**Background**

Small brake pad makers punch steel backing plates on pairs of presses and carry them across by hand. We are a young firm that automates such lines. We need a floor-standing transfer manipulator that takes a plate from the first die, locates it on the way and lays it in the second die. We expect to sell 60 a year. The first five must be running at customers within eight months, and we will learn from them.

**Goals**

- Twelve plates a minute, over two shifts.
- Plates 60 to 130 mm long, 40 to 100 mm wide and 3 to 7 mm thick, oily and punched with holes. Rated load 2 kg at each pick-up point.
- Placing repeats within 0.2 mm.
- Carried plates pass die posts standing 80 mm above the plate seat.
- Some customers have their own locating fixture and seat plates 75 mm higher. A fitter changes over with hand tools, without moving the machine.
- Lines without an ejector also need the finished plate lifted onto a belt. These may run slower.
- An emergency stop must not drop a plate.
- Build cost below €9,000.

**Constraints**

- Die centres are 1,755 mm apart; the belt's centre is 260 mm beyond the second die.
- Die sets are 260 mm wide along the line. Nothing may be over them when the presses strike.
- The gap between press frames is 950 mm. Floor depth is at most 1,050 mm.
- Plate seats are 1,050 to 1,150 mm above the floor, depending on the line.
- Mass at most 300 kg, for a hand pallet truck.
- Supply: 400 V three-phase with neutral, 2 kW; air at 0.5 MPa.
- Oil mist and steel dust. The line supplies guards and their contacts.

# The design

**Two dies, one stop between them**

Twelve plates a minute leaves 5 s a cycle. Carrying each plate across and returning for the next wastes half of it. I therefore pick and place in pairs: one head brings a plate from the first die to a nest while another takes the located plate from the nest to the second die.

With these heads 900 mm apart and the dies 1,755 mm apart, the beam travels 855 mm. The first head lays its plate 45 mm short of where the second collects it. A pusher with 50 mm of stroke closes that gap and locates the plate as it does so. A third head, 260 mm beyond the second, lifts finished plates to the belt.

**A beam that leaves the dies**

A six-axis arm would have to reach almost 880 mm each way, make both transfers singly and take much of the €9,000. A carriage on a fixed beam loses too. The outer heads are 1,160 mm apart and need a beam to join them anyway, so a fixed one would be a second beam.

I move the only beam through two short guide blocks on a column. It is a 40 mm square aluminium extrusion, 1,320 mm long, with a size 20 steel rail behind and a rack on top. At mid-stroke its nearer end, screw heads included, is 145 mm from a die centre, against a half-width of 130 mm.

The price is overhang. At full working reach, 2 kg on the outer head bends the bare aluminium by 20 N × 1,017² × 1,153 / (3 × 69,000 × 175,000) = 0.66 mm. Rail and rack reduce that, and the heads have 10 mm of spring give. The twist from a load 360 mm in front is still to be added.

**Holding an oily plate with holes**

Suction cups leak over punched holes. Each head has a 35 mm electromagnet rated at 300 N, against 20 N of plate. Two hardened 6 mm stems, 28 mm apart in bronze bushes, stop it turning. Arms, feet and head blocks are sawn or laser-cut aluminium, because they start and stop with the beam.

**The nest**

A 20 mm bore cylinder pulls a hardened jaw with π/4 × (20² − 8²) × 0.5 = 132 N. Two vees with 55° flanks centre and square small plates: an 80 by 40 mm plate needs their roots 120 mm apart. At this die spacing the first head cannot lay a plate between vees set much wider. Larger plates use flat jaws and lie between a fixed front fence and an adjustable rear one.

Some of these are only 60 mm long: a 60 by 70 mm plate would need the vees' roots 143 mm apart. A rear fence 100 mm long all through would meet a jaw before it is close to such a plate. Its front is therefore a nose 52 mm long, which passes between the closed jaws, and only the part behind them is 100 mm long. The nest's switch sits 10 mm forward of the jaws' middle, so that the fence doesn't cover it beside a 40 mm wide plate.

The nest stands on two crossed stages, each adjustable by 40 mm either way with a screw. They need no motors because they are set only at a changeover.

**Driving the beam and stopping it**

A 10 mm lead ball screw would have to turn at 10,500 rpm for 1.75 m/s. I use a module 2 rack and a 30-tooth pinion behind a 5:1 reducer and a 750 W servo. That gives 2.39 × 5 × 0.93 / 0.030 = 370 N. The longest move needs about 24 kg × 3.8 m/s² = 91 N. At the 1,100 N peak the reducer carries 33 N m of its 50.

Only 30 mm lie between limit switch and stop. The moving 23.8 kg, rotor inertia included, holds 23.8 × 1.75² / 2 = 36 J, which takes 33 mm to brake at peak force. Each end therefore has a 58.8 J hydraulic absorber, of which 14.5 of 15 mm is used: 56.8 J.

**Lifting, and shifting the lift by hand**

An air cylinder stops only at its ends, while seat heights and plate thicknesses vary. A second 750 W servo turns a 25 by 10 ball screw: 500 mm/s and 2π × 2.39 × 0.9 / 0.010 = 1,350 N. About 48 kg accelerated upward at 4.9 m/s² needs 0.71 kN before rotor inertia. The 3.2 N m brake holds a load that asks for 0.75 N m.

The lift has 150 mm between switches. At its normal setting it carries a 7 mm plate only 66 mm above the 75 mm higher seats, too low for the 80 mm posts. The whole lift therefore hangs on a slide with a hand screw, driven by a 12.7 mm square and clamped by four M10 bolts. Raised by its full 36 mm, it gives 102 mm. Two dowels 280 mm apart in a groove with 0.05 mm play keep the outer heads level within 0.05 × 1,160 / 280 = 0.21 mm.

**A frame that stays under 300 kg**

A stop at peak force tips the machine with 1,100 N × 1.24 m = 1.36 kN m. Over feet reaching 0.29 m from the middle, 260 kg resists with 0.74 kN m. Weight alone would need about 480 kg, so the feet must be anchored instead. The anchors aren't in the model yet, and their pull with the lift raised has to be calculated.

The column is welded from S235 plate where lift loads pass; the cabinet is mostly 1.9 and 3 mm sheet. Telescopic legs set the seat height. At 60 a year, and with changes expected after five, laser-cut plate, machined where parts seat, avoids patterns and moulds. Drives, rails, the ball screw and switchgear are bought.

**Leads, air and the stop circuit**

Shuttle leads rise inside the column and hang in a loop to the carriage. Head leads pass through a drag chain, then along the front of the beam. The station's leads hang in a loop that allows for both stages. Cabinet vents have filters, and a closed well under the lift motor catches oil.

An emergency stop brakes both drives at once, the shuttle at 15 m/s² in 0.12 s, and vents the pusher. After 0.2 s it removes torque and sets the lift brake. The magnets stay on.

**Building and reaching it**

The frame, cabinet and column are welded and coated first. The lift unit is built on a bench and lowered into the column. The shuttle is another bench unit; its two cheeks pass through the column's slots and are screwed from behind. Heads, station, wired panel and covers follow. The door lifts out, because the front legs stand before its edges. Changing a shock absorber means removing the dowelled drive shelf.

**Against the brief**

- Twelve a minute: met for the moves alone. They take 4.2 s, which leaves 0.8 s for presses and magnets; their times are needed to show that this is enough. Clearing to the belt adds about 1 s.
- Plate sizes: to be tested for carrying thin or punched plates, and for locating. The rear fence's 52 mm nose fits between jaws closed on a 60 mm plate, the shortest. Plates over about 80 mm long come down beside its straight edge and not its ramp, so the test must show how close it may stand.
- 2 kg a head: met for lifting and normal moves at the magnet's full rating: 2 × 3.8 / 0.15 + 20 = 71 N of 300 N.
- 0.2 mm repeatability: to be tested. Rack backlash is 0.06 mm; the reducer's, not yet specified, comes on top. So does a larger plate's play between the fences, and the rear fence needs a spring if that is too much.
- Posts of 80 mm: met, 95 mm in the normal cycle under a 7 mm plate.
- Seats 75 mm higher: met, 102 mm of clearance. Above about +5 mm the heads no longer reach our nest. Settings below zero only shorten the useful lift.
- Die spacing and belt: met, with the beam working from about −360 to +495 mm inside its ±500 mm switches.
- Clear of the dies: met, 145 mm from the centre.
- Gap and depth: met, about 850 mm over fixed parts and cords, and 920 mm deep with the station fully forward.
- Seat height: met, 1,022 to 1,218 mm on the legs.
- Mass: estimated at 260 kg; to be weighed.
- Emergency stop: to be tested. At peak force the largest plate, 0.71 kg, pushes sideways with 39 N at 55 m/s²; friction at 0.15 holds 44 N at the magnet's full rating, which thin or punched plates may not reach. A full 2 kg would slide. The shuttle's quick stop is therefore set to 15 m/s², where 2 kg pushes with 30 N against 0.15 × (300 − 20) = 42 N, again at the full rating; the beam runs on for 1.75² / (2 × 15) = 0.10 m, which the line's guards must allow for. A limit switch still stops the beam at peak force, and there a full 2 kg would slide: stronger magnets or a longer run beyond the switch are needed.
- Supply: met. The motors and the 24 V supply total 1.6 kW before losses, but the moves use far less: the lift's takes 0.71 kN × 0.5 m/s = 0.36 kW before rotor inertia.
- Two shifts in oil and dust: to be tested. Guide blocks have wipers, and lift and shuttle blocks also have oil cartridges. Guide and screw life isn't worked out yet.
- €9,000: not costed; a priced parts list must come first. One moving beam, hand-set stages and laser-cut parts serve it.
- Eight months: to be proven. The beam's profile needs an extrusion die, but no part waits for a mould or pattern.

Two margins are thin or missing. The lift's buffers land 0.4 mm before a head goes solid on the empty nest, but 6.6 mm after it does on a 7 mm plate; the heads need more than their 10 mm of give. After a crash without drive braking, an absorber's pad may slip on its M8 screws, but by no more than the 0.4 mm of play in their 8.4 mm holes; the pads must be dowelled, or a sum must show that the screws hold.

design.py (build123d, millimetres) builds the pieces and their assembly, and ends with product, the parts list, where each made piece names the folder of its shop programs. Part 1 of 5:

FILE: design.py
"""Transfer manipulator for a brake pad backing plate line: lift, shuttle, three magnet heads and a locating station."""

from functools import cache
from math import atan2, cos, degrees, pi, radians, sin, tan

from build123d import *


# Stock sheet, plate and bar
G22, G16, G14, G11 = 0.76, 1.52, 1.9, 3.04
P5, P6, P8, P10, P13, P16, P19, P25 = 4.76, 6.35, 7.94, 9.53, 12.7, 15.88, 19.05, 25.4
PITCH = {3: 0.5, 4: 0.7, 5: 0.8, 6: 1, 8: 1.25, 10: 1.5, 12: 1.75, 16: 2}
CLEAR = {3: 3.4, 4: 4.5, 5: 5.5, 6: 6.6, 8: 9, 10: 11}
CLINCH = {3: (4.2, 6.3, 1.5), 4: (5.4, 7.9, 2), 5: (6.4, 8.7, 2), 6: (8.7, 11, 4)}  # clinch nuts: hole, body and height
PRESS, RUN, LEAD_IN = 0.05, 0.05, 0.5  # interference of a bush, play of a journal, chamfer of a seat
CLOSING = 0.04  # a bush's bore is this much over size until it is pressed in
DOWEL_D, DOWEL_L, DOWEL_SEAT, DOWEL_SLIP = 6, 20, 5.98, 6.03  # ISO 2338, pressed into one piece and a slip fit in the other
DATUM_L, DATUM_PROUD = 12, 3.5  # the first rail of each pair is pushed against two short dowels


def grid(us, vs):
    return [(u, v) for u in us for v in vs]


def pair(half, middle=0):
    return (middle - half, middle + half)


def row(count, pitch, middle=0):
    return [middle + (k - (count - 1) / 2) * pitch for k in range(count)]


def ring(circle, count=4, start=45, centre=(0, 0)):
    turns = [radians(start + k * 360 / count) for k in range(count)]
    return [(centre[0] + circle / 2 * cos(a), centre[1] + circle / 2 * sin(a)) for a in turns]


# Profile rails (HG and MGN series): the rail, its screws, and the block with its four tapped holes
GUIDES = {
    25: dict(w=23, h=22, pitch=60, m=6, bore=11, seat=13, high=40, wide=48, long=84, along=35, across=35, gap=5.5, deep=8),
    20: dict(w=20, h=17.5, pitch=60, m=5, bore=9.5, seat=9, high=30, wide=44, long=77.5, along=36, across=32, gap=4.6, deep=6),
    15: dict(w=15, h=15, pitch=60, m=4, bore=7.5, seat=9.7, high=28, wide=34, long=61.4, along=26, across=26, gap=4.3, deep=5),
    12: dict(w=12, h=8, pitch=25, m=3, bore=6, seat=3.5, high=13, wide=27, long=45.4, along=20, across=20, gap=3, deep=3.5),
}


def rail_holes(size, length, middle=0):
    pitch = GUIDES[size]["pitch"]
    return row(int((length - pitch / 2) // pitch) + 1, pitch, middle)


def block_holes(size, centres, turned=False):
    """The screws of blocks at these centres, on a rail along the first coordinate, or along the second if turned."""
    u, v = GUIDES[size]["along"] / 2, GUIDES[size]["across"] / 2
    u, v = (v, u) if turned else (u, v)
    return [hole for a, b in centres for hole in grid(pair(u, a), pair(v, b))]


HEIGHT_RANGE, LIFT_RANGE, SHUTTLE_STROKE = (-114, 36), (-92, 74), 530  # from stop to stop, but the shuttle's from the middle to either stop
LIFT_OVERRUN, SHUTTLE_OVERRUN = 8, 30  # room to brake from a limit switch to its stop; 150 of lift and 1000 of shuttle lie between the switches
SETTING_STROKE, PUSHER_STROKE, HEAD_GIVE = 40, 50, 10

# Cabinet: heights count from its underside
CAB_W, CAB_H, CAB_Z = 500, 535, 255
CAB_D = 580
CAB_IN_W = CAB_W - 2 * G14
DOOR_W, DOOR_H, DOOR_DEEP, DOOR_Z, DOOR_GAP, REBATE = 454, 480, 15, 28, 2, 15
REBATE_Y, GASKET_T, GASKET_W, DOOR_TABS, DOOR_STUD, LEDGE_W = 18, 4.5, 12, pair(150), (0, 150), 9.5
LOCK_Z, LOCK_D, LOCK_FLATS = 440, 19, 16
PLATE_W, PLATE_H, PLATE_AT = 147, 90, (144, 430)
PLATE_SCREWS = grid(pair(PLATE_W / 2 - 6), pair(PLATE_H / 2 - 6))
HOOK_X, HOOK_Z, HOOK_SCREWS = 47, 295, [(0, 19), (0, 35)]
HATCH_W, HATCH_H, HATCH_Z = 384, 470, 270
HATCH_SCREWS = grid(pair(HATCH_W / 2 - 8), row(3, HATCH_H / 2 - 8))
FAN_Z, FAN_T, FAN_SCREWS, HATCH_STUD = 40, 25, grid(pair(52.5), pair(52.5)), (100, 0)
GLAND_M, GLAND_HOLE, AIR_GLAND_M, AIR_GLAND = 25, 25.5, 16, (370, 420)
LEFT_GLANDS = dict(pendant=(90, 75), mains=(480, 75), upstream=(200, 440), downstream=(200, 380))
REGULATOR_AT, REGULATOR_SCREWS = (450, 510), grid(pair(29), [-3])
ISOLATOR_AT, ISOLATOR_SCREWS = (500, 485), grid(pair(24), pair(24))
DUMP_AT, DUMP_SCREWS, DUMP_PORTS, DUMP_DEEP = (430, 405), grid([0], pair(22)), grid([0], pair(15)), 26
VENT_AT, VENT_D, FILTER_W, FILTER_SEAT = (150, 190), 114, 126, 4  # the standard face of a 120 fan
WELL_W, WELL_Y, WELL_TUBE, WELL_H = 140, 446, 152.4, 160  # a closed well takes the lift motor and the spent oil
TOP_GLANDS, GLAND_ROOM = grid(pair(110), (470, 520)), 38

# Electrical panel, about its middle
PANEL_W, PANEL_H, PANEL_Y, PANEL_Z = 390, 390, 280, 245
PANEL_SCREWS = grid(pair(185), pair(185))
DIN_L, DIN_ROWS, DIN_SCREWS = 360, (130, -160), row(3, 160)
STRIP_L, STRIP_WAYS = 300, 36
DRIVE_X, DRIVE_Z, DRIVE_EARS = (-155, -90), -30, 80
RESISTOR_X, FILTER_X = -30, 30
BOARD_W, BOARD_H, BOARD_T, BOARD_AT, STANDOFF_H = 100, 80, 1.6, (122, 0), 10
BOARD_SCREWS, BOARD_CHANNELS, BOARD_PLUG_Y, BOARD_INLET = grid(pair(45), pair(35)), row(3, 26), 30, (-33, -28)
EARTH_AT, CABINET_EARTH, STUD_D = (72, -100), (60, 28), 4
WAY_X, WAY_W = pair(PANEL_W / 2 + 22), 34

# Legs and base frame
SLEEVE_W, SLEEVE_D, SLEEVE_WALL, SLEEVE_H, SLEEVE_Z, SLEEVE_X, SLEEVE_Y = 101.6, 50.8, 3.175, 349, 160, 250, -52
WINDOW_W, WINDOW_H, WINDOW_Z, ACCESS_D = 72, 37, 327, 22
LEG_BOLTS = grid(pair(20), (32, 115))
PAD_W, PAD_H, PAD_Z = 90, 111, 73.5
TUBE, TUBE_WALL, TUBE_R, SIDE_RAIL_R = 50.8, 6.35, 6, 9.5
BRACE_L, BRACE_D, SIDE_RAIL_X = 2 * SLEEVE_X - SLEEVE_W, 76.2, 228
SIDE_RAIL_L = CAB_D - 2 * (SLEEVE_Y + SLEEVE_D / 2 + P13)
FLOOR_SCREWS = row(4, 150)
LEG_W, LEG_D, LEG_WALL, LEG_SLOT, LEG_SLOT_Z = 88.9, 38.1, 4.76, 300, 208
LEG_H, LEG_Z = 390, 50

# Column: heights count from the cabinet's top
COL_W, COL_H, COL_Y, COL_Z, COL_BEVEL = 380, 693.1, 320, CAB_Z + CAB_H, 26.3
COL_D = 240
COL_IN_W, COL_IN_D = COL_W - 2 * P6, COL_D - P10 - P5
SHOULDER_H, SHOULDER_BEVEL = 217, 28
LIFT_SLOT_X, LIFT_SLOT_W, LIFT_SLOT_Z = 108, 28, (200, 598)
KEY_SLOT_X, KEY_SLOT_W, KEY_SLOT_Z, KEY_PLAY = 60, 24, (230, 598), 0.3
SWITCH_X, SWITCH_ROW = 157, row(5, 19, 304)
LIMIT_AT, LEAD_HOLES, LEAD_HOLE = (-149, 244), [(-141, 208), (-173, 582)], 14
STATION_GLAND, CONDUIT_GLAND = (152, 215), (480, 400)
COLUMN_BOLTS, COLUMN_EARTH = grid(pair(150), row(3, 92)), (-100, -25)
REAR_W, REAR_H, REAR_Z = 340, 560, 308
REAR_SCREWS = grid(pair(REAR_W / 2 - 9), row(3, REAR_H / 2 - 9))
HOOD_Z, HOOD_PLAY, HOOD_SCREWS = 595, 1, grid(pair(172), [10])
HOOD_W, HOOD_H = COL_W + 2 * (HOOD_PLAY + G14), COL_H + G14 - HOOD_Z
LAMP_AT, LAMP_SCREWS, OILER_AT = (122, 80), ring(34, 3, 90), (-127, 30)

# Lift unit: heights count from the carriage's middle
LIFT_Z, SLIDE_Y, SLIDE_W = 1210, COL_Y + P10, 176
LIFT_RAIL_X, LIFT_RAIL_L, LIFT_RAIL_Z, LIFT_BLOCK_Z, OILER_L = 55, 370, -9, 45, 12
LIFT_DATUMS = grid([(GUIDES[25]["w"] + DOWEL_D) / 2 - LIFT_RAIL_X], pair(120, LIFT_RAIL_Z))
GUIDE_D, GUIDE_SEAT, GUIDE_PINS = 12, 11.98, grid([0], pair(140, LIFT_RAIL_Z))  # two dowels in the slide run in a groove in the column and keep the beam level
GROOVE_W, GROOVE_DEEP = GUIDE_D + RUN, 4.6
GROOVE_Z = [LIFT_Z - COL_Z + z + reach + spare for (_, z), reach, spare in zip(GUIDE_PINS, HEIGHT_RANGE, pair(8))]
CARRIAGE_W, CARRIAGE_H, CARRIAGE_Y = 236, 170, SLIDE_Y + P16 + GUIDES[25]["high"]
BUFFER_D, BUFFER_H, SCREW_Y, UNIT_W, UNIT_BACK = 16, 20, 430, 104, 52
BUFFERS = grid(pair(45), [-36.5])
SLIDE_TOP = CARRIAGE_H / 2 + LIFT_RANGE[1] + BUFFER_H
BLOCK_TOP, BLOCK_H = -CARRIAGE_H / 2 + LIFT_RANGE[0] - BUFFER_H, 40
SLIDE_BOTTOM = BLOCK_TOP - BLOCK_H
BLOCK_SCREWS, BLOCK_DOWELS, TIE_SCREWS = grid(pair(30), pair(10)), grid(pair(44), [0]), pair(11)
TOP_SCREWS, TOP_DOWELS = (-40, -14, 14, 40), pair(27)
BALL_D, BALL_LEAD, JOURNAL_D, BALL_NUT_D, BALL_NUT_FLANGE = 25, 10, 20, 40, 12
BALL_NUT_SCREWS = [*ring(51, 2, 0), *ring(51)]
BALL_NUT_R, OIL_PORT = 31, 157.5  # the flange's radius, and the angle of its M6 port
THRUST_OD, THRUST_W, FLOAT_OD, FLOAT_W = 47, 14, 42, 12  # 7204 and 6004
FLOAT_SCREWS = grid(pair(26), [0])  # their washers keep the sealed floating bearing in its seat
NIP = 0.2  # the fixed bearings stand proud of their block, so that the cap clamps them
CAP_W, CAP_H, CAP_SCREWS, SEAL_D, SEAL_LAND, SEAL_COLLAR_H = 68, P8, ring(78, 4, 0), 38, 28, 9
MOTOR_W, MOTOR_PILOT, MOTOR_SHAFT, MOTOR_EAR, MOTOR_SCREWS = 80, 70, 19, 8, ring(90)  # 80 mm servo flange
LANTERN_H, LANTERN_BORE, LANTERN_PILOT = 70, 56, 40
NUT_BRACKET_H, NUT_BRACKET_EAR, NUT_BRACKET_SCREWS = P19, 20, grid(pair(48), [0])
LIFT_SWITCHES = grid([0], (LIFT_RANGE[0] + LIFT_OVERRUN - NUT_BRACKET_H / 2, 20, LIFT_RANGE[1] - LIFT_OVERRUN + NUT_BRACKET_H / 2))
CLAMP_W, CLAMP_H, CLAMP_T, CLAMP_Z, CLAMP_BOLTS = 36, 124, 8, 44, grid([0], pair(49))
HEIGHT_D, HEIGHT_LEAD, HEIGHT_Y, HEIGHT_JOURNAL, HEIGHT_THREAD_L = 24, 3, 365.5, 25, 180
HEIGHT_NUT_D, HEIGHT_NUT_FLANGE, HEIGHT_NUT_SCREWS = 38, 12, grid(pair(26), [0])
RACE_OD, RACE_H, COLLAR_H, SQUARE = 42, 11, 6, 12.7  # 51105; 1/2 inch ratchet drive
BRIDGE_D, BRIDGE_Z, BRIDGE_BUSH = 100, LIFT_Z + SLIDE_TOP + P16 + HEIGHT_RANGE[1], 29
LEDGE_X, LEDGE_SCREWS, BRIDGE_PLAY, THRUST_CAP_SCREWS, THRUST_CAP_H = pair(COL_IN_W / 2 - P19 / 2), (20, 80), 1.5, ring(54), 22

# Beam: about its middle
BEAM_L, BEAM_S, BEAM_X, BEAM_Y, BEAM_Z = 1320, 40, 135, 235, 1220
SLOT_W, SLOT_LIP, SLOT_ROOM, SLOT_DEEP = 8.2, 3, 16, 10  # T-slot 8
BEAM_BACK_WALL, BEAM_RAIL_L, BEAM_END_T, BEAM_END_SCREWS = 9, 1300, P10, grid([15.5], pair(12))
RIDGE_H, RIDGE_W, STRIKER_Z = 1.5, 3, 38  # a ridge on the beam's back lines its rail up
MODULE, PINION_TEETH, RACK_TEETH, BACKLASH = 2, 30, 210, 0.06  # the backlash comes off the pinion alone
RACK_W, RACK_H, RACK_SCREW_Y = 19.05, 17.46, -13
RACK_SCREWS, RACK_PITCH = row(11, 120), pi * MODULE
RACK_L = RACK_TEETH * RACK_PITCH
HEAD_X, HEAD_Y, ARM_Z = (-440, 460, 720), -125, 1216
FOOT_W, FOOT_H, FOOT_Z, FOOT_SCREWS, ARM_SCREWS = 50, 32, 2, grid(pair(17.5), [BEAM_Z - ARM_Z]), grid([0], pair(6.5))
HEAD_W, LAP_L, LAP_SCREWS = 47.625, 30, (8, 22)
ARM_L = BEAM_Y - BEAM_S / 2 - P8 - HEAD_Y - HEAD_W / 2
FLUTE_W, FLUTE_DEEP, FLUTE_Y = 6.35, 3, (LAP_L + 4, ARM_L - 4)  # a groove along each side of an arm
MAGNET_D, MAGNET_H, STEMS = 35, 30, grid(pair(14), [0])
STEM_L, HEAD_BUSH_D, CARRIER_L, CARRIER_W, HEAD_POCKET = 30, 8, 40, 22, P6 + HEAD_GIVE
SPRING_D, SPRING_WIRE, SPRING_L, SPRING_FREE, TIE_Y = 16, 1.1, 17.5, 22, (-68, 100)
LEAD_CLIP_X, LEAD_CLIP_EYE = (-300, -100, 100, 620), (-3, 5)  # they hold the head leads to the beam's slot
TRAY_X, TRAY_Y, TRAY_Z, TRAY_LIP = (-240, 436), (115, 213), 1236, 17
CLIP_X, CLIP_W, CLIP_H, CLIP_SCREWS = (-207, 248), 30, 34, (165, 190)
CHAIN_Y, CHAIN_W, CHAIN_H, CHAIN_PITCH, CHAIN_R, CHAIN_BEND_X = 134, 28, 15, 20, 50, -105
CHAIN_END_X, CHAIN_BRACKET_W, CHAIN_SCREWS, TRAY_HOLE, TRAY_HOLE_D = 190, 44, pair(7, CHAIN_Y), (400, 190), 25

# Shuttle carrier
SHUTTLE_BLOCK_X, CROSS_X, CROSS_Z = pair(68, BEAM_X), (-125, 425), (-25, 41)
CROSS_Y = BEAM_Y + BEAM_S / 2 + GUIDES[20]["high"]
CHEEK_FRONT_SCREWS, CHEEK_REAR_SCREWS = grid(pair(LIFT_SLOT_X), row(3, 21, 8)), grid(pair(LIFT_SLOT_X), row(3, 58))
CHEEK_DOWEL_Z, DOWEL_SLOT_L, DOWEL_SLOT_DEEP = 29, 9, 10.5
# A cheek's leg trips the column's switch and lands in its slot before a head is solid on the nest, whatever the height setting
CHEEK_FLAG = COL_Z + LIMIT_AT[1] - LIFT_Z - LIFT_RANGE[0] - LIFT_OVERRUN
CHEEK_FOOT, CHEEK_FOOT_Y = COL_Z + LIFT_SLOT_Z[0] + BUFFER_H - LIFT_Z - LIFT_RANGE[0], COL_Y + P10 / 2 - CARRIAGE_Y
PAD_T, PAD_DEEP, PAD_EYE, PAD_SCREW_Z, PAD_HOLE = P16, 27, 30, pair(17), 8.4  # ISO 273 fine holes keep a struck pad square
PAD_X = pair(BEAM_L / 2 - SHUTTLE_STROKE - PAD_T / 2, BEAM_X)
SHOCK_D, SHOCK_PITCH, SHOCK_L, SHOCK_STROKE, SHOCK_ROD, SHOCK_NUT, SHOCK_NUT_H = 20, 1.5, 73.2, 15, 6, 27, 6  # SMC RB2015 and its nut
SHOCK_SET, SHOCK_AT = 0.5, (-16, 33.5)  # set back, so that the pad stops the beam first
SHOCK_GAP, SHOCK_WAY = 1.5, 17  # the top of each pad and shock absorber stands in a window in the shelf
PINION_X, PINION_Z, PINION_FACE, PINION_HUB, PINION_BORE, KEY_W, KEYWAY_DEEP = 150, 1243, 15, 9, 20, 6, 2.8
PINION_Y = BEAM_Y - BEAM_S / 2 + RACK_W - MODULE + MODULE * PINION_TEETH / 2
RATIO, REDUCER_H, GUARD_SCREWS = 5, 84, grid(pair(15, PINION_X), [10])
SHELF_Z, SHELF_X, SHELF_FRONT, SHELF_BACK = BEAM_Z + CROSS_Z[1], (-130, 440), 196.5, 308
SHELF_SCREWS, SHELF_GLAND = (-85, -10, 60, 220, 300, 400), (368, 325)
SHELF_DOWELS, LUBRICATOR_AT = (-45, 345), (208, BEAM_Y - BEAM_S / 2 + RACK_W - MODULE)  # the shelf is slid into mesh and then dowelled
COVER_W, COVER_H, COVER_X, COVER_Y, COVER_FLANGE = 239, 180, 205.5, 216, 20
COVER_SCREWS, FRONT_SCREWS, LID_SCREWS = row(3, 45, 45), grid(pair(108.5), (41, 131)), (10, 95)
FRONT_H, LID_SKIRT, LID_SLOPE, COVER_LEADS, LEADS_HOLE = 134, 42, 12, (272, 22), 32
JUNCTION_AT, JUNCTION_SCREWS = (265, 250), grid(pair(30), [0])
TROUGH_X, TROUGH_Y, TROUGH_H, TROUGH_SCREWS = (-130, 410), (170, 212), 38, grid(row(4, 160, 140), [205])
HOME_AT, DOG_GAP, DOG_Y = (132, 30), 2.5, 161
# Each limit switch sees the rack's top over the working stroke, and loses it from the limit to the stop
SHUTTLE_LIMITS = grid(pair(RACK_L / 2 - SHUTTLE_STROKE + SHUTTLE_OVERRUN, BEAM_X), [BEAM_Y + RACK_SCREW_Y])
LIMIT_GAP, LIMIT_L = 1, 24
LIMIT_PROUD = CROSS_Z[1] - BEAM_S / 2 - RACK_H - LIMIT_GAP
ANCHOR_X, ANCHOR_W, ANCHOR_TOP, ANCHOR_LEG, ANCHOR_SCREWS = 425, 30, 1305, 245, (268, 286)
BEAM_SWITCH_X, BEAM_SWITCH_Z, BRACKET_SCREWS = 488, -14.3, pair(6, BEAM_Y + RACK_SCREW_Y)
SENSOR_S, SENSOR_L, SENSOR_SCREWS = 18, 36, pair(5.25)

# Station
STAND_W, STAND_FRONT, STAND_BACK, STAND_HEEL, STAND_TOP, APRON_H = 236, -50, 318, 250, 912, 28
STAND_BOLTS = grid(pair(80), (267, 297))
STAGE_Y, X_BASE_L, X_BASE_D, X_RAIL_L, X_RAIL_Y = 6, 290, 112, 280, 38
X_BASE_SCREWS, X_BLOCK_X = grid(pair(100), pair(18, STAGE_Y)), (-38, 24)
X_CARRIAGE_L, X_CARRIAGE_Z = 180, STAND_TOP + P10 + GUIDES[15]["high"]
SETTING_D, SETTING_LEAD, SETTING_JOURNAL, SETTING_TAIL = 16, 2, 10, 68
NUT_L, NUT_W, NUT_H, NUT_AXIS, NUT_SCREWS, X_NUT_X = 32, 38.1, P25, P25 / 2, pair(13.5), 71
BUSH_D, BUSH_FLANGE, END_BLOCK_W, END_BLOCK_SCREWS = 14, 2, 40, pair(14)
SETTING_SPAN = NUT_L + 2 * SETTING_STROKE
X_CARRIAGE_D, X_SCREW_Z = SETTING_SPAN + 2 * BUSH_FLANGE, X_CARRIAGE_Z - NUT_AXIS
Y_SCREW_X, Y_SCREW_Z, LEVER_X, LEVER_Z = -178, 968, (-78, 64), 933
REAR_BRACKET_SCREWS, FRONT_BRACKET_SCREWS, BRACKET_TIE_X = (-82, -66), (-82, -66, 58, 74), Y_SCREW_X - 28
Y_BASE_X, Y_BASE_Y, Y_BASE_W, Y_RAIL_L, Y_RAIL_X, Y_BLOCK_Y = -15, -30, 96, 220, 39, (-65, 5)
Y_BASE_Z, Y_BASE_SCREWS = X_CARRIAGE_Z + P13, [(-35, 6), (5, 6), (-7, -32), (-7, 44)]
GREASE_Y, GREASE_SCREWS, STAGE_SWITCH_Y, STAGE_SWITCH_Z = -125, pair(9), -128, 8
Y_CLAMP_AT, Y_CLAMP_L = (-21, -30), 40
TABLE_X, TABLE_Y, TABLE_Z, TABLE_EAR = (-75, 232), (-165, 45), Y_BASE_Z + P13 + GUIDES[15]["high"], (-94, -80)
UPRIGHT_X, UPRIGHT_BACK, UPRIGHT_SCREWS, TUBE_WAY = (128, 199), -30, (-150, -58), (-88, 18)
TOP_X, TOP_Y, TOP_Z = (16, 293), (-185, 15), 1083
CYLINDER_Z, CYLINDER_NOSE, CYLINDER_L, PORT_D, PORT_PITCH = 1045, 22, 68 + PUSHER_STROKE, 9.73, 0.907  # ISO 6432, bore 20, ports G1/8
VALVE_Y, VALVE_SCREWS, VALVE_INLET, VALVE_OUTLETS = -61, pair(11, 1053), (-18, -8), grid((-14, -28), [2])
PUSHER_X, PUSHER_L, PUSHER_RAIL_X, PUSHER_RAIL_Y, PUSHER_RAIL_L, JAW_SCREWS = 43.5, 32, 69, -95, 100, (1063, 1075)
VEE_W, VEE_MOUTH, VEE_ROOT, VEE_ANGLE, VEE_BACK, VEE_SCREWS, JAW_GAP = 79, 76, 12, 55, 5, pair(15), 0.8
VEE_DEEP = (VEE_MOUTH - VEE_ROOT) / 2 * tan(radians(VEE_ANGLE))
END_JAW_X, END_JAW_BACK, END_JAW_HOLES, END_JAW_ROWS = 198, 72, row(5, 35, 205), pair(13, HEAD_Y)
REAR_FENCE_Y, REAR_FENCE_X, REAR_FENCE_HOLES, RAMP_L, RAMP_W = -85, (80, 150), (0, -60), 30, 8
NOSE_X, NOSE_DEEP, REAR_FENCE_D = (79, 131), 42, 126  # the rear fence's nose passes between jaws closed on a 60 mm plate
FENCE_X, FENCE_Y, FENCE_SCREWS, FENCE_ROW = (16, 285), -178, (40, 165, 260), 11
GUIDE_SCREWS, DOUBLER_SCREWS, DOG_SCREW, LIP_SCREWS = (54, 67), (214, 248), 271, (195, 228)
TOP_BRACKET_SCREWS, TOP_BRACKET_END, NEST_SWITCH = (1063, 1076), 255, (120, HEAD_Y - 10)  # the rear fence never covers the switch


# Places on faces, with z out of the face
def top(z, points):
    return [Pos(x, y, z) for x, y in points]


def under(z, points):
    return [Pos(x, y, z) * Rot(180, 0, 0) for x, y in points]


def front(y, points):
    return [Pos(x, y, z) * Rot(90, 0, 0) for x, z in points]


def back(y, points):
    return [Pos(x, y, z) * Rot(-90, 0, 0) for x, z in points]


def left(x, points):
    return [Pos(x, y, z) * Rot(0, -90, 0) for y, z in points]


def right(x, points):
    return [Pos(x, y, z) * Rot(0, 90, 0) for y, z in points]


def shifted(points, by):
    return [(u + by[0], v + by[1]) for u, v in points]


def mirrored(half):
    """A symmetric outline from its right half."""
    return [*half, *[(-u, v) for u, v in half[::-1]]]


# Features
ABOVE, BELOW = (Align.CENTER, Align.CENTER, Align.MIN), (Align.CENTER, Align.CENTER, Align.MAX)
CUT = Mode.SUBTRACT


def box(xs, ys, zs, mode=Mode.ADD):
    with Locations((sum(xs) / 2, sum(ys) / 2, sum(zs) / 2)):
        Box(abs(xs[1] - xs[0]), abs(ys[1] - ys[0]), abs(zs[1] - zs[0]), mode=mode)


def area(us, vs, r=0, mode=Mode.ADD):
    with Locations((sum(us) / 2, sum(vs) / 2)):
        sizes = abs(us[1] - us[0]), abs(vs[1] - vs[0])
        RectangleRounded(*sizes, r, mode=mode) if r else Rectangle(*sizes, mode=mode)


def slots(centres, length, width, angle=0):
    with Locations(*centres):
        SlotOverall(length, width, rotation=angle, mode=CUT)


def groove(plane, a, b, width, depth):
    """With round ends, from the point a to the point b of the plane, as deep along its normal."""
    way = Vector(b) - Vector(a)
    with BuildSketch(plane) as sketch:
        with Locations(Vector(a) + way / 2):
            SlotOverall(way.length, width, rotation=degrees(atan2(way.Y, way.X)))
    extrude(sketch.sketch, depth, dir=plane.z_dir, mode=CUT)


def boss(places, d, height):
    with Locations(*places):
        Cylinder(d / 2, height, align=ABOVE)


def bore(places, d, depth):
    with Locations(*places):
        Cylinder(d / 2, depth, align=BELOW, mode=CUT)


def seat(places, d, depth):
    """A bore that fits, with its lead-in."""
    bore(places, d, depth)
    with Locations(*places):
        Cone(d / 2, d / 2 + LEAD_IN, LEAD_IN, align=BELOW, mode=CUT)


def clear(places, m, depth):
    bore(places, CLEAR[m], depth)


def tap(places, m, depth):
    bore(places, m, depth)


def clinch_holes(places, m, depth):
    bore(places, CLINCH[m][0], depth)


def drilled(places, d, depth):
    """A blind hole that ends in the drill's point."""
    bore(places, d, depth)
    with Locations(*[place * Pos(0, 0, -depth) for place in places]):
        Cone(0, d / 2, d / 2 / tan(radians(59)), align=BELOW, mode=CUT)


def blind(places, m, depth):
    """A blind thread, over a core hole that goes three pitches further."""
    bore(places, m, depth)
    drilled(places, round(m - PITCH[m] + 0.01, 1), depth + 3 * PITCH[m])


def dowel_seat(places):
    seat(places, DOWEL_SEAT, DOWEL_L / 2)
    drilled(places, DOWEL_D - 0.2, DOWEL_L / 2 + 2)


def sunk(places, m, depth):
    """For ISO 10642 heads."""
    clear(places, m, depth)
    with Locations(*places):
        Cone(m / 2, 1.12 * m, 0.62 * m, align=BELOW, mode=CUT)


def outline(points, r=0):
    with BuildSketch() as sketch:
        Polygon(*points, align=None)
        if r:
            fillet(sketch.vertices(), r)
    return sketch.sketch


def bent(path, t):
    """The section of a sheet that lies to the left of the path, bent at an inner radius of one thickness."""
    points = [Vector(p) for p in path]
    ways = [(b - a).normalized() for a, b in zip(points, points[1:])]
    normals = [Vector(-w.Y, w.X) for w in (ways[0], *ways, ways[-1])]
    others = [p + (a + b) * (t / (1 + a.dot(b))) for p, a, b in zip(points, normals, normals[1:])]
    with BuildSketch() as sketch:
        Polygon(*[(p.X, p.Y) for p in points + others[::-1]], align=None)
        for p, q, a, b in zip(points[1:], others[1:], ways, ways[1:]):
            outer, inner = (p, q) if a.cross(b).Z > 0 else (q, p)
            fillet(sketch.vertices().sort_by_distance(inner)[0], t)
            fillet(sketch.vertices().sort_by_distance(outer)[0], 2 * t)
    return sketch.sketch


def along_x(sketch, xs, mode=Mode.ADD):
    """Extrudes a section drawn in y and z."""
    extrude(Plane.YZ.offset(xs[0]) * sketch, xs[1] - xs[0], dir=(1, 0, 0), mode=mode)


def along_y(sketch, ys, mode=Mode.ADD):
    """Extrudes a section drawn in x and z."""
    extrude(Plane.XZ.offset(-ys[0]) * sketch, ys[1] - ys[0], dir=(0, 1, 0), mode=mode)


def turned(profile, place=Location(), mode=Mode.ADD):
    """Revolves a half section, given as radius and height, about the z of the place."""
    revolve(place * (Plane.XZ * outline(profile)), Axis.Z.located(place), mode=mode)


def square_tube(w, h, wall, r):
    with BuildSketch() as sketch:
        RectangleRounded(w, h, r)
        RectangleRounded(w - 2 * wall, h - 2 * wall, r - wall, mode=CUT)
    return sketch.sketch


# Legs and base frame
def make_leg_sleeve():
    with BuildPart() as part:
        extrude(square_tube(SLEEVE_W, SLEEVE_D, SLEEVE_WALL, TUBE_R), SLEEVE_H)
        with BuildSketch(Plane.XZ) as window:
            area(pair(WINDOW_W / 2), pair(WINDOW_H / 2, WINDOW_Z), 3.5)  # round corners
        extrude(amount=SLEEVE_D, mode=CUT)
        bore(front(-SLEEVE_D / 2, LEG_BOLTS), ACCESS_D, SLEEVE_WALL)
        clear(back(SLEEVE_D / 2, LEG_BOLTS), 10, SLEEVE_WALL)
    return part.part


def make_sleeve_cap():
    with BuildPart() as part:
        with BuildSketch():
            RectangleRounded(SLEEVE_W, SLEEVE_D, TUBE_R)
        extrude(amount=P6)
        bore(top(P6, [(0, 0)]), 17, P6)  # for a lifting eye, whose nut goes in by the window
    return part.part


def make_sleeve_pad():
    with BuildPart() as part:
        with BuildSketch(Plane.XZ):
            RectangleRounded(PAD_W, PAD_H, 3)
        extrude(amount=-P13)
        tap(front(0, shifted(LEG_BOLTS, (0, -PAD_Z))), 10, P13)
    return part.part


def make_cross_brace():
    with BuildPart() as part:
        along_x(square_tube(BRACE_D, TUBE, SLEEVE_WALL, TUBE_R), pair(BRACE_L / 2))
        bore(under(-TUBE / 2, [(0, 0)]), 6.6, SLEEVE_WALL)  # vent
    return part.part


def make_side_rail():
    with BuildPart() as part:
        along_y(square_tube(TUBE, TUBE, TUBE_WALL, SIDE_RAIL_R), pair(SIDE_RAIL_L / 2))
        clear(top(TUBE / 2, grid([0], FLOOR_SCREWS)), 6, TUBE)
    return part.part


def make_leg():
    with BuildPart() as part:
        with BuildSketch():
            area(pair(LEG_W / 2), (0, LEG_D))
            area(pair(LEG_W / 2 - LEG_WALL), (LEG_WALL, LEG_D), mode=CUT)
        extrude(amount=LEG_H)
        with BuildSketch(Plane.XZ):
            with Locations(*{(x, LEG_SLOT_Z) for x, _ in LEG_BOLTS}):
                SlotOverall(LEG_SLOT, CLEAR[10], rotation=90)
        extrude(amount=-LEG_WALL, mode=CUT)
    return part.part


def make_leg_foot():
    with BuildPart() as part:
        with BuildSketch():
            RectangleRounded(LEG_W + 14, LEG_D + 14, 5)
        extrude(amount=P13)
        tap(top(P13, [(0, 0)]), 16, P13)
    return part.part


# Cabinet
FLOOR_HOLES = grid(pair(SIDE_RAIL_X), [CAB_D / 2 + y for y in FLOOR_SCREWS])


def make_cabinet_floor():
    with BuildPart() as part:
        with BuildSketch():
            area(pair(CAB_W / 2), (G14, CAB_D - G11))
        extrude(amount=G11)
        clinch_holes(top(G11, FLOOR_HOLES), 6, G11)
    return part.part


def make_cabinet_top():
    with BuildPart() as part:
        with BuildSketch():
            area(pair(CAB_W / 2), (G14, CAB_D - G11))
            area(pair(WELL_W / 2), pair(WELL_W / 2, WELL_Y), 12, CUT)
        extrude(amount=P10)
        tap(top(P10, STAND_BOLTS + shifted(COLUMN_BOLTS, (0, COL_Y + P10 + COL_IN_D / 2))), 8, P10)
        bore(top(P10, TOP_GLANDS), GLAND_HOLE, P10)
    return part.part


def make_well_tube():
    with BuildPart() as part:
        extrude(square_tube(WELL_TUBE, WELL_TUBE, SLEEVE_WALL, TUBE_R), WELL_H)
    return part.part


def make_well_floor():
    with BuildPart() as part:
        with BuildSketch():
            RectangleRounded(WELL_TUBE + 6, WELL_TUBE + 6, TUBE_R)
        extrude(amount=P6)
        tap(top(P6, [(0, 0)]), 8, P6)  # drain
    return part.part


def make_cabinet_front():
    with BuildPart() as part:
        with BuildSketch(Plane.XZ):
            area(pair(CAB_W / 2), (0, CAB_H))
            area(pair(DOOR_W / 2 + DOOR_GAP), (DOOR_Z, DOOR_Z + DOOR_H + DOOR_GAP + 1), 1, CUT)
        extrude(amount=-G14)
    return part.part


def make_door_rebate():
    with BuildPart() as part:
        with BuildSketch(Plane.XZ):
            area(pair(CAB_IN_W / 2), (G11, CAB_H - P10))
            area(pair(DOOR_W / 2 - REBATE), (DOOR_Z + REBATE, DOOR_Z + DOOR_H - REBATE), 8, CUT)
        extrude(amount=-G14)
    return part.part


def make_door_ledge():  # the door stands on it, and its tabs drop in front of it
    with BuildPart() as part:
        with BuildSketch():
            area(pair(DOOR_W / 2), (-LEDGE_W, 0))
        extrude(amount=G11)
    return part.part


def make_bulkhead():
    with BuildPart() as part:
        with BuildSketch(Plane.XZ):
            area(pair(CAB_IN_W / 2), (G11, CAB_H - P10))
            area(pair(PANEL_W / 2 - 22), pair(PANEL_H / 2 - 22, PANEL_Z), 10, CUT)
            area(pair(PANEL_W / 2), (PANEL_Z + PANEL_H / 2 + 6, CAB_H - 30), 10, CUT)
            for x in WAY_X:
                area(pair(WAY_W / 2, x), pair(PANEL_H / 2, PANEL_Z), 10, CUT)  # cable ways
        extrude(amount=-G11)
        clinch_holes(front(0, shifted(PANEL_SCREWS, (0, PANEL_Z))), 5, G11)
        clinch_holes(front(0, [CABINET_EARTH]), 4, G11)
    return part.part


def make_cabinet_back():
    with BuildPart() as part:
        with BuildSketch(Plane.XZ):
            area(pair(CAB_W / 2), (0, CAB_H))
            area(pair(HATCH_W / 2 - 17), pair(HATCH_H / 2 - 17, HATCH_Z), 10, CUT)
        extrude(amount=-G11)
        clinch_holes(back(G11, shifted(HATCH_SCREWS, (0, HATCH_Z))), 5, G11)
    return part.part


VENT_SCREWS = shifted(FAN_SCREWS, VENT_AT)


def cabinet_wall():
    with BuildSketch() as sketch:
        area((G14, CAB_D - G11), (G11, CAB_H - P10))
        with Locations(VENT_AT):
            Circle(VENT_D / 2, mode=CUT)
        with Locations(*VENT_SCREWS):
            Circle(CLINCH[4][0] / 2, mode=CUT)
    return sketch.sketch


def make_left_wall():
    with BuildPart() as part:
        along_x(cabinet_wall(), (0, G14))
        bore(left(0, LEFT_GLANDS.values()), GLAND_HOLE, G14)
        bore(left(0, [AIR_GLAND]), AIR_GLAND_M + 0.5, G14)
        clear(left(0, shifted(REGULATOR_SCREWS, REGULATOR_AT) + shifted(DUMP_SCREWS, DUMP_AT)), 4, G14)
    return part.part


def make_right_wall():
    with BuildPart() as part:
        along_x(cabinet_wall(), (-G14, 0))
        bore(right(0, [ISOLATOR_AT]), 13, G14)
        clear(right(0, shifted(ISOLATOR_SCREWS, ISOLATOR_AT)), 4, G14)
    return part.part


def make_cabinet_hatch():
    with BuildPart() as part:
        with BuildSketch(Plane.XZ):
            RectangleRounded(HATCH_W, HATCH_H, 5)
        extrude(amount=-G14)
        bore(back(G14, [(0, FAN_Z)]), VENT_D, G14)
        clear(back(G14, HATCH_SCREWS), 5, G14)
        clear(back(G14, shifted(FAN_SCREWS, (0, FAN_Z))), 4, G14)
        bore(back(G14, [HATCH_STUD]), STUD_D, G14)
    return part.part


HOOK_HOLES = [hole for x in pair(HOOK_X) for hole in shifted(HOOK_SCREWS, (x, HOOK_Z))]


def make_door():
    """It lifts out, as the legs stand in the way of a hinged one."""
    half, corner = DOOR_W / 2, 2 * G14 + 1
    with BuildPart() as part:
        along_x(bent([(DOOR_DEEP, DOOR_H), (0, DOOR_H), (0, 0), (DOOR_DEEP, 0)], G14), pair(half - corner))
        extrude(Pos(0, 0, corner) * bent([(-half, DOOR_DEEP), (-half, 0), (half, 0), (half, DOOR_DEEP)], G14), DOOR_H - 2 * corner)
        with BuildSketch(Plane.XZ.shift_origin((0, 0, LOCK_Z))):
            Circle(LOCK_D / 2 + 0.2)
            Rectangle(LOCK_FLATS + 0.4, 2 * LOCK_D, mode=Mode.INTERSECT)  # the lock's flats
        extrude(amount=-G14, mode=CUT)
        clinch_holes(front(0, shifted(PLATE_SCREWS, PLATE_AT)), 3, G14)
        clinch_holes(front(0, HOOK_HOLES), 4, G14)
        bore(front(0, [DOOR_STUD]), STUD_D, G14)
    return part.part


def make_door_tab():  # drops behind the sill
    with BuildPart() as part:
        with BuildSketch(Plane.XZ):
            Polygon(*mirrored([(17, -7), (20, -4), (20, 0)]), align=None)
        extrude(amount=-P5)
    return part.part


def make_lock_cam():
    with BuildPart() as part:
        with BuildSketch(Plane.XZ):
            area(pair(10), (-10, DOOR_H - LOCK_Z - 3), 6)
            Rectangle(8.2, 8.2, mode=CUT)
        extrude(amount=-G11)
    return part.part


def make_rating_plate():
    with BuildPart() as part:
        with BuildSketch(Plane.XZ):
            RectangleRounded(PLATE_W, PLATE_H, 3)
        extrude(amount=G22)
        clear(front(-G22, PLATE_SCREWS), 3, G22)
    return part.part


def make_pendant_hook():
    with BuildPart() as part:
        along_x(bent([(-22, 13), (-22, 0), (0, 0), (0, 42)], G11), pair(5))
        with BuildSketch(Plane.XZ):
            area(pair(9), (11, 44), 8)
        extrude(amount=G11)
        clear(front(-G11, HOOK_SCREWS), 4, G11)
    return part.part


UNIT_EARS = grid((*DRIVE_X, RESISTOR_X, FILTER_X), pair(DRIVE_EARS, DRIVE_Z))
PANEL_NUTS = grid(DIN_SCREWS, DIN_ROWS) + UNIT_EARS + [EARTH_AT]


def make_electrical_panel():
    with BuildPart() as part:
        with BuildSketch(Plane.XZ):
            RectangleRounded(PANEL_W, PANEL_H, 4)
        extrude(amount=-G14)
        clear(front(0, PANEL_SCREWS), 5, G14)
        clinch_holes(front(0, PANEL_NUTS), 4, G14)
        clinch_holes(front(0, shifted(BOARD_SCREWS, BOARD_AT)), 3, G14)
    return part.part


def make_magnet_board():
    with BuildPart() as part:
        with BuildSketch():
            Rectangle(BOARD_W, BOARD_H)
        extrude(amount=BOARD_T)
        bore(top(BOARD_T, BOARD_SCREWS), 3.2, BOARD_T)
    return part.part


# Column
def column_outline():
    foot, half = CAB_W / 2, COL_W / 2
    return outline(mirrored([(foot, 0), (foot, SHOULDER_H - SHOULDER_BEVEL), (foot - SHOULDER_BEVEL, SHOULDER_H), (half, SHOULDER_H),
                             (half, COL_H - COL_BEVEL), (half - COL_BEVEL, COL_H)]))


def make_column_face():
    with BuildPart() as part:
        with BuildSketch(Plane.XZ):
            add(column_outline())
            for side in (-1, 1):
                area(pair(LIFT_SLOT_W / 2, side * LIFT_SLOT_X), LIFT_SLOT_Z, 5, CUT)
                area(pair(KEY_SLOT_W / 2, side * KEY_SLOT_X), KEY_SLOT_Z, 5, CUT)
        extrude(amount=-P10)
        bore(front(0, [(LIMIT_AT[0], LIMIT_AT[1] + z) for z in SENSOR_SCREWS]), 5.5, P10)  # room for the tips of the switch's screws
        tap(front(0, grid(pair(SWITCH_X), SWITCH_ROW) + shifted(HOOD_SCREWS, (0, HOOD_Z))), 5, P10)
        bore(front(0, [STATION_GLAND]), GLAND_HOLE, P10)
        bore(front(0, LEAD_HOLES), LEAD_HOLE, P10)
        groove(Plane.XZ.offset(-P10), (0, GROOVE_Z[0]), (0, GROOVE_Z[1]), GROOVE_W, GROOVE_DEEP)
    return part.part


def make_column_back():
    with BuildPart() as part:
        with BuildSketch(Plane.XZ):
            add(column_outline())
            area(pair(REAR_W / 2 - 20), pair(REAR_H / 2 - 20, REAR_Z), 12, CUT)
        extrude(amount=-P5)
        tap(back(P5, shifted(REAR_SCREWS, (0, REAR_Z))), 4, P5)
    return part.part


def column_side():
    with BuildSketch() as sketch:
        area((0, COL_IN_D), (0, COL_H - COL_BEVEL))
    return sketch.sketch


def make_column_left():
    with BuildPart() as part:
        along_x(column_side(), (0, P6))
    return part.part


def make_column_right():
    with BuildPart() as part:
        along_x(column_side(), (-P6, 0))
        bore(right(0, shifted([CONDUIT_GLAND], (-SLIDE_Y, 0))), GLAND_HOLE, P6)
    return part.part


def make_column_base():
    with BuildPart() as part:
        with BuildSketch():
            Rectangle(COL_IN_W, COL_IN_D)
            area(pair(WELL_W / 2), pair(WELL_W / 2, WELL_Y - SLIDE_Y - COL_IN_D / 2), 12, CUT)
        extrude(amount=P13)
        bore(top(P13, shifted(TOP_GLANDS, (0, -SLIDE_Y - COL_IN_D / 2))), GLAND_ROOM, P13)
        clear(top(P13, COLUMN_BOLTS), 8, P13)
        tap(top(P13, [COLUMN_EARTH]), 4, P13)
    return part.part


def make_shoulder():
    out = (CAB_W - COL_W) / 2
    with BuildPart() as part:
        along_y(bent([(out, 0), (out, SHOULDER_H - SHOULDER_BEVEL), (out - SHOULDER_BEVEL, SHOULDER_H), (0, SHOULDER_H)], G11), pair(COL_IN_D / 2))
        bore(right(out, [(0, 14)]), 6.6, G11)  # vent and drain
    return part.part


def make_slide_stop():
    with BuildPart() as part:
        with BuildSketch(Plane.XZ):
            area(pair(60), (-P25, 0))
        extrude(amount=-P13)
    return part.part


def make_column_cover():
    with BuildPart() as part:
        with BuildSketch(Plane.XZ):
            RectangleRounded(REAR_W, REAR_H, 5)
            slots(grid(row(3, 84), row(6, 12, 200)), 64, 5)
        extrude(amount=-G14)
        clear(back(G14, REAR_SCREWS), 4, G14)
    return part.part


HOOD_PATH = mirrored([(HOOD_W / 2, 0), (HOOD_W / 2, HOOD_H - COL_BEVEL - 0.5), (HOOD_W / 2 - COL_BEVEL - 0.5, HOOD_H)])


def make_hood():
    with BuildPart() as part:
        along_y(bent(HOOD_PATH, G14), (0, COL_D + HOOD_PLAY))
        bore(top(HOOD_H, [(0, HEIGHT_Y - COL_Y)]), 28, G14)  # room for the ratchet's socket
        bore(top(HOOD_H, [LAMP_AT]), LEAD_HOLE, G14)
        bore(top(HOOD_H, [OILER_AT]), 9, G14)
        clear(top(HOOD_H, shifted(LAMP_SCREWS, LAMP_AT)), 4, G14)
    return part.part


def make_hood_face():
    with BuildPart() as part:
        with BuildSketch(Plane.XZ) as face:
            Polygon(*HOOD_PATH, align=None)
            fillet(face.vertices().filter_by(lambda v: v.Y > 1), 2 * G14)
        extrude(amount=G14)
        clear(front(-G14, HOOD_SCREWS), 5, G14)
    return part.part


def make_limit_strap():
    x, z = LIMIT_AT[0] + SWITCH_X, LIMIT_AT[1] - SWITCH_ROW[0]
    with BuildPart() as part:
        with BuildSketch(Plane.XZ):
            area(pair(8), (z, 28), 3)
            area((-8, x + 7), pair(11, z), 3)
        extrude(amount=G11)
        clear(front(-G11, [(0, h - SWITCH_ROW[0]) for h in SWITCH_ROW[:2]]), 5, G11)
        tap(front(-G11, grid([x], [z + s for s in SENSOR_SCREWS])), 3, G11)
    return part.part


# Height setting
def make_bridge_ledge():
    with BuildPart() as part:
        with BuildSketch():
            area(pair(P19 / 2), (BRIDGE_PLAY, BRIDGE_D))
        extrude(amount=-P19)
        tap(top(0, grid([0], LEDGE_SCREWS)), 6, P19)
    return part.part


def make_bridge():
    """It lies on the ledges, with room to line its bush up with the nut."""
    with BuildPart() as part:
        with BuildSketch():
            area(pair(COL_IN_W / 2 - BRIDGE_PLAY), (BRIDGE_PLAY, BRIDGE_D))
        extrude(amount=P16)
        seat(top(P16, [(0, HEIGHT_Y - SLIDE_Y)]), BRIDGE_BUSH, P16)
        tap(top(P16, shifted(THRUST_CAP_SCREWS, (0, HEIGHT_Y - SLIDE_Y))), 4, P16)
        bore(top(P16, [(OILER_AT[0], OILER_AT[1] - P10)]), 13, P16)
        bore(top(P16, grid(LEDGE_X, LEDGE_SCREWS)), 7.8, P16)
    return part.part


def make_bridge_bush():
    r, big, high = (HEIGHT_JOURNAL + CLOSING) / 2, (BRIDGE_BUSH + PRESS) / 2, P16 - 0.4
    with BuildPart() as part:
        turned([(r + 0.4, 0), (big - 0.5, 0), (big, 0.5), (big, high), (r + 0.4, high), (r, high - 0.4), (r, 0.4)])
    return part.part


HEIGHT_THREAD_TOP, SQUARE_TOP = -P16 - RACE_H - 8, 27


def make_height_screw():
    """The origin is the underside of the collar."""
    # The thread is drawn plain at its major diameter
    r, journal, tip = HEIGHT_D / 2, (HEIGHT_JOURNAL - RUN) / 2, HEIGHT_THREAD_TOP - HEIGHT_THREAD_L
    with BuildPart() as part:
        turned([(0, tip), (r - 3, tip), (r, tip + 3), (r, HEIGHT_THREAD_TOP), (r - 3, HEIGHT_THREAD_TOP), (r - 3, HEIGHT_THREAD_TOP + 8),
                (journal - 0.5, HEIGHT_THREAD_TOP + 8), (journal, HEIGHT_THREAD_TOP + 8.5), (journal, 0), (18, 0), (18, COLLAR_H), (8.5, COLLAR_H),
                (8.5, SQUARE_TOP), (0, SQUARE_TOP)])
        with BuildSketch(Plane.XY.offset(SQUARE_TOP)):
            Circle(10)
            Rectangle(SQUARE, SQUARE, mode=CUT)
        extrude(amount=-14, mode=CUT)
    return part.part


def make_thrust_cap():
    room = RACE_H + COLLAR_H + 0.2
    with BuildPart() as part:
        turned([(RACE_OD / 2 + 0.6, 0), (33, 0), (33, THRUST_CAP_H), (9.5, THRUST_CAP_H), (9.5, room), (RACE_OD / 2 + 0.1, room), (RACE_OD / 2 + 0.1, 0.5)])
        sunk(top(THRUST_CAP_H, THRUST_CAP_SCREWS), 4, THRUST_CAP_H)
    return part.part

def make_height_nut():
    r, body, high = HEIGHT_D / 2, (HEIGHT_NUT_D - RUN) / 2, P16 - 0.4
    with BuildPart() as part:
        turned([(r, -HEIGHT_NUT_FLANGE), (33, -HEIGHT_NUT_FLANGE), (33, 0), (body, 0), (body, high - 0.5), (body - 0.5, high), (r, high)])
        with BuildSketch():
            Rectangle(70, HEIGHT_NUT_D + 1)
        extrude(amount=P25, both=True, mode=Mode.INTERSECT)
        clear(top(0, HEIGHT_NUT_SCREWS), 6, HEIGHT_NUT_FLANGE)
    return part.part


def make_slide_clamp():
    """Its tongue closes the column's slot; its flange clamps the slide."""
    tongue = KEY_SLOT_W / 2 - KEY_PLAY
    with BuildPart() as part:
        with BuildSketch(Plane.XZ):
            Rectangle(CLAMP_W, CLAMP_H)
        extrude(amount=CLAMP_T)
        box(pair(tongue), (0, P10 - 1.5), pair(CLAMP_H / 2))
        clear(front(-CLAMP_T, CLAMP_BOLTS), 10, CLAMP_T + P10)
    return part.part


# Lift
def make_height_slide():
    with BuildPart() as part:
        with BuildSketch(Plane.XZ):
            area(pair(SLIDE_W / 2), (SLIDE_BOTTOM, SLIDE_TOP))
        extrude(amount=-P16)
        blind(back(P16, grid(pair(LIFT_RAIL_X), rail_holes(25, LIFT_RAIL_L, LIFT_RAIL_Z))), 6, 9)
        tap(front(0, [bolt for x in pair(KEY_SLOT_X) for bolt in shifted(CLAMP_BOLTS, (x, CLAMP_Z))]), 10, P16)
        sunk(front(0, shifted(BLOCK_SCREWS, (0, BLOCK_TOP - BLOCK_H / 2))), 8, P16)
        seat(back(P16, shifted(BLOCK_DOWELS, (0, BLOCK_TOP - BLOCK_H / 2))), DOWEL_SLIP, P16)
        seat(back(P16, LIFT_DATUMS), DOWEL_SEAT, P16)
        seat(front(0, GUIDE_PINS), GUIDE_SEAT, P16)
        blind(top(SLIDE_TOP, grid(TOP_SCREWS, [P16 / 2])), 6, 16)
        seat(top(SLIDE_TOP, grid(TOP_DOWELS, [P16 / 2])), DOWEL_SEAT, DOWEL_L / 2)
        drilled(top(SLIDE_TOP, grid(TOP_DOWELS, [P16 / 2])), DOWEL_SEAT, DOWEL_L / 2 + 2)
    return part.part


def make_bearing_block():
    reach = SLIDE_Y + P16 - SCREW_Y
    with BuildPart() as part:
        with BuildSketch():
            area(pair(UNIT_W / 2), (reach, UNIT_BACK))
        extrude(amount=-BLOCK_H)
        seat(top(0, [(0, 0)]), THRUST_OD, 2 * THRUST_W - NIP)
        seat(under(-BLOCK_H, [(0, 0)]), LANTERN_PILOT, BLOCK_H)
        clear(top(0, MOTOR_SCREWS), 6, BLOCK_H)
        blind(top(0, CAP_SCREWS), 4, 10)
        blind(top(0, BUFFERS), 6, 12)
        blind(front(reach, shifted(BLOCK_SCREWS, (0, -BLOCK_H / 2))), 8, 17)
        dowel_seat(front(reach, shifted(BLOCK_DOWELS, (0, -BLOCK_H / 2))))
        blind(back(UNIT_BACK, grid(TIE_SCREWS, [-BLOCK_H / 2])), 5, 12)
    return part.part


def make_bearing_cap():
    """It stands on a corner, so that a driver passes the nut's bracket."""
    with BuildPart() as part:
        with BuildSketch():
            RectangleRounded(CAP_W, CAP_W, 6, rotation=45)
        extrude(amount=CAP_H)
        seat(top(CAP_H, [(0, 0)]), SEAL_D, CAP_H)
        clear(top(CAP_H, CAP_SCREWS), 4, CAP_H)
    return part.part


def make_seal_collar():
    """The seal's land, and the abutment between the screw's shoulder and the bearings."""
    r, big, high = JOURNAL_D / 2, SEAL_LAND / 2, SEAL_COLLAR_H
    with BuildPart() as part:
        turned([(r, 0), (big - 0.5, 0), (big, 0.5), (big, high), (r + 0.3, high), (r, high - 0.3)])
    return part.part


def make_motor_lantern():
    spigot, r, room = (LANTERN_PILOT - RUN) / 2, UNIT_W / 2, LANTERN_BORE / 2
    with BuildPart() as part:
        turned([(MOTOR_PILOT / 2 + 0.5, 0), (r, 0), (r, LANTERN_H), (spigot, LANTERN_H), (spigot, LANTERN_H + 2), (spigot - 0.5, LANTERN_H + 2.5),
                (spigot - 3, LANTERN_H + 2.5), (spigot - 3, LANTERN_H - 4), (room, LANTERN_H - 4), (room, 4), (MOTOR_PILOT / 2, 4), (MOTOR_PILOT / 2, 0.5)])
        blind(top(LANTERN_H, MOTOR_SCREWS) + under(0, MOTOR_SCREWS), 6, 14)
        bore(back(r, grid([0], (22, 54))), 14, r)  # for the coupling's key
    return part.part


def make_top_plate():
    reach, nut = SLIDE_Y - SCREW_Y, (0, HEIGHT_Y - SCREW_Y)
    with BuildPart() as part:
        with BuildSketch():
            area(pair(UNIT_W / 2), (reach + 0.3, UNIT_BACK))
        extrude(amount=P16)
        seat(under(0, [(0, 0)]), FLOAT_OD, FLOAT_W + 1.5)
        bore(under(0, [(0, 0)]), FLOAT_OD - 6, P16)
        seat(under(0, [nut]), HEIGHT_NUT_D, P16)
        tap(under(0, shifted(HEIGHT_NUT_SCREWS, nut) + BUFFERS + FLOAT_SCREWS), 6, P16)
        seat(under(0, grid(TOP_DOWELS, [reach + P16 / 2])), DOWEL_SLIP, P16)
        sunk(top(P16, grid(TOP_SCREWS, [reach + P16 / 2])), 6, P16)
        blind(back(UNIT_BACK, grid(TIE_SCREWS, [P16 / 2])), 5, 12)
    return part.part


TIE_HOLES = grid(TIE_SCREWS, (BLOCK_TOP - BLOCK_H / 2, SLIDE_TOP + P16 / 2))


def make_tie_bar():
    with BuildPart() as part:
        with BuildSketch(Plane.XZ):
            area(pair(20), (SLIDE_BOTTOM + 8, SLIDE_TOP + P16 - 0.5), 3)
        extrude(amount=-P6)
        clear(back(P6, TIE_HOLES), 5, P6)
        tap(back(P6, LIFT_SWITCHES), 12, P6)
    return part.part


LIFT_BLOCKS = grid(pair(LIFT_RAIL_X), pair(LIFT_BLOCK_Z))
DOWEL_SLOT = grid(pair(DOWEL_SLOT_L / 2, -LIFT_SLOT_X), [CHEEK_DOWEL_Z])


def make_carriage_plate():
    with BuildPart() as part:
        with BuildSketch(Plane.XZ):
            RectangleRounded(CARRIAGE_W, CARRIAGE_H, 5)
        extrude(amount=-P13)
        clear(back(P13, block_holes(25, LIFT_BLOCKS, True)), 6, P13)
        clear(back(P13, CHEEK_REAR_SCREWS), 8, P13)
        tap(back(P13, NUT_BRACKET_SCREWS), 8, P13)
        seat(front(0, [(LIFT_SLOT_X, CHEEK_DOWEL_Z)]), DOWEL_SLIP, P13)
        groove(Plane.XZ.offset(-DOWEL_SLOT_DEEP), *DOWEL_SLOT, DOWEL_SLIP, DOWEL_SLOT_DEEP)  # the second dowel is free across
    return part.part


def make_nut_bracket():
    reach, half = CARRIAGE_Y + P13 - SCREW_Y, 33
    with BuildPart() as part:
        with BuildSketch() as plan:
            Polygon(*mirrored([(58, reach), (58, reach + NUT_BRACKET_EAR), (half, reach + NUT_BRACKET_EAR), (half, half)]), align=None)
            fillet(plan.vertices().filter_by(lambda v: abs(v.X) < 40), 7)
        extrude(amount=NUT_BRACKET_H / 2, both=True)
        seat(under(-NUT_BRACKET_H / 2, [(0, 0)]), BALL_NUT_D, NUT_BRACKET_H)
        tap(under(-NUT_BRACKET_H / 2, BALL_NUT_SCREWS), 6, NUT_BRACKET_H)
        clear(back(reach + NUT_BRACKET_EAR, NUT_BRACKET_SCREWS), 8, NUT_BRACKET_EAR)
    return part.part


def make_cheek():
    nose, rise = CROSS_Y + P13 - CARRIAGE_Y, BEAM_Z - LIFT_Z
    high, throat, toe = CROSS_Z[1] + rise, SLIDE_Y + 4 - CARRIAGE_Y, CHEEK_FOOT_Y - BUFFER_D / 2
    with BuildPart() as part:
        along_x(outline([(nose, CHEEK_FLAG), (toe, CHEEK_FLAG), (toe, CHEEK_FOOT), (throat, CHEEK_FOOT), (-22, -72), (0, -72), (0, 72), (-26, 72),
                         (throat, high), (nose, high)]), pair(P16 / 2))
        blind(under(CHEEK_FOOT, [(0, CHEEK_FOOT_Y)]), 6, 12)
        blind(front(nose, [(0, z + rise) for x, z in CHEEK_FRONT_SCREWS if x > 0]), 8, 20)
        blind(back(0, [(0, z) for x, z in CHEEK_REAR_SCREWS if x > 0]), 8, 15)
        dowel_seat(back(0, [(0, CHEEK_DOWEL_Z)]))
    return part.part


# Shuttle carrier
PAD_SCREWS = grid(PAD_X, PAD_SCREW_Z)
SHUTTLE_BLOCK_HOLES, SHUTTLE_BLOCK_SINK = block_holes(20, grid(SHUTTLE_BLOCK_X, [0])), 4


def make_cross_plate():
    with BuildPart() as part:
        with BuildSketch(Plane.XZ):
            area(CROSS_X, CROSS_Z)
            area(pair(27, PINION_X), (PINION_Z - BEAM_Z - 2, CROSS_Z[1] + 9), 4, CUT)  # room for the pinion
        extrude(amount=-P13)
        clear(back(P13, SHUTTLE_BLOCK_HOLES), 5, P13)
        bore(back(P13, SHUTTLE_BLOCK_HOLES), 10, SHUTTLE_BLOCK_SINK)  # the heads pass the slide's clamp bolts
        sunk(front(0, CHEEK_FRONT_SCREWS), 8, P13)
        bore(back(P13, PAD_SCREWS), PAD_HOLE, P13)
        tap(front(0, GUARD_SCREWS), 4, P13)
        blind(top(CROSS_Z[1], grid(SHELF_SCREWS, [P13 / 2])), 6, 12)
        dowel_seat(top(CROSS_Z[1], grid(SHELF_DOWELS, [P13 / 2])))
    return part.part


def make_end_pad():  # stands astride the rail and holds a shock absorber
    with BuildPart() as part:
        with BuildSketch(Plane.YZ):
            area((-PAD_DEEP, 0), (CROSS_Z[0], CROSS_Z[1] - 0.5))
            with Locations(SHOCK_AT):
                Circle(PAD_EYE / 2)
            area((-PAD_DEEP - 5, GUIDES[20]["h"] + 1.5 - GUIDES[20]["high"]), pair(GUIDES[20]["w"] / 2 + 1), 2, CUT)
        extrude(amount=PAD_T / 2, both=True)
        tap(right(PAD_T / 2, [SHOCK_AT]), SHOCK_D, PAD_T)
        blind(back(0, grid([0], PAD_SCREW_Z)), 8, 14)
    return part.part


def make_pinion_guard():
    with BuildPart() as part:
        low = CROSS_Z[0] - 2 - G14
        along_x(bent([(BEAM_Y + BEAM_S / 2 + 2 - CROSS_Y - P13, low), (G14, low), (G14, CROSS_Z[1] - 0.5)], G14), pair(31.5, PINION_X - 1.5))
        clear(back(G14, GUARD_SCREWS), 4, G14)
    return part.part
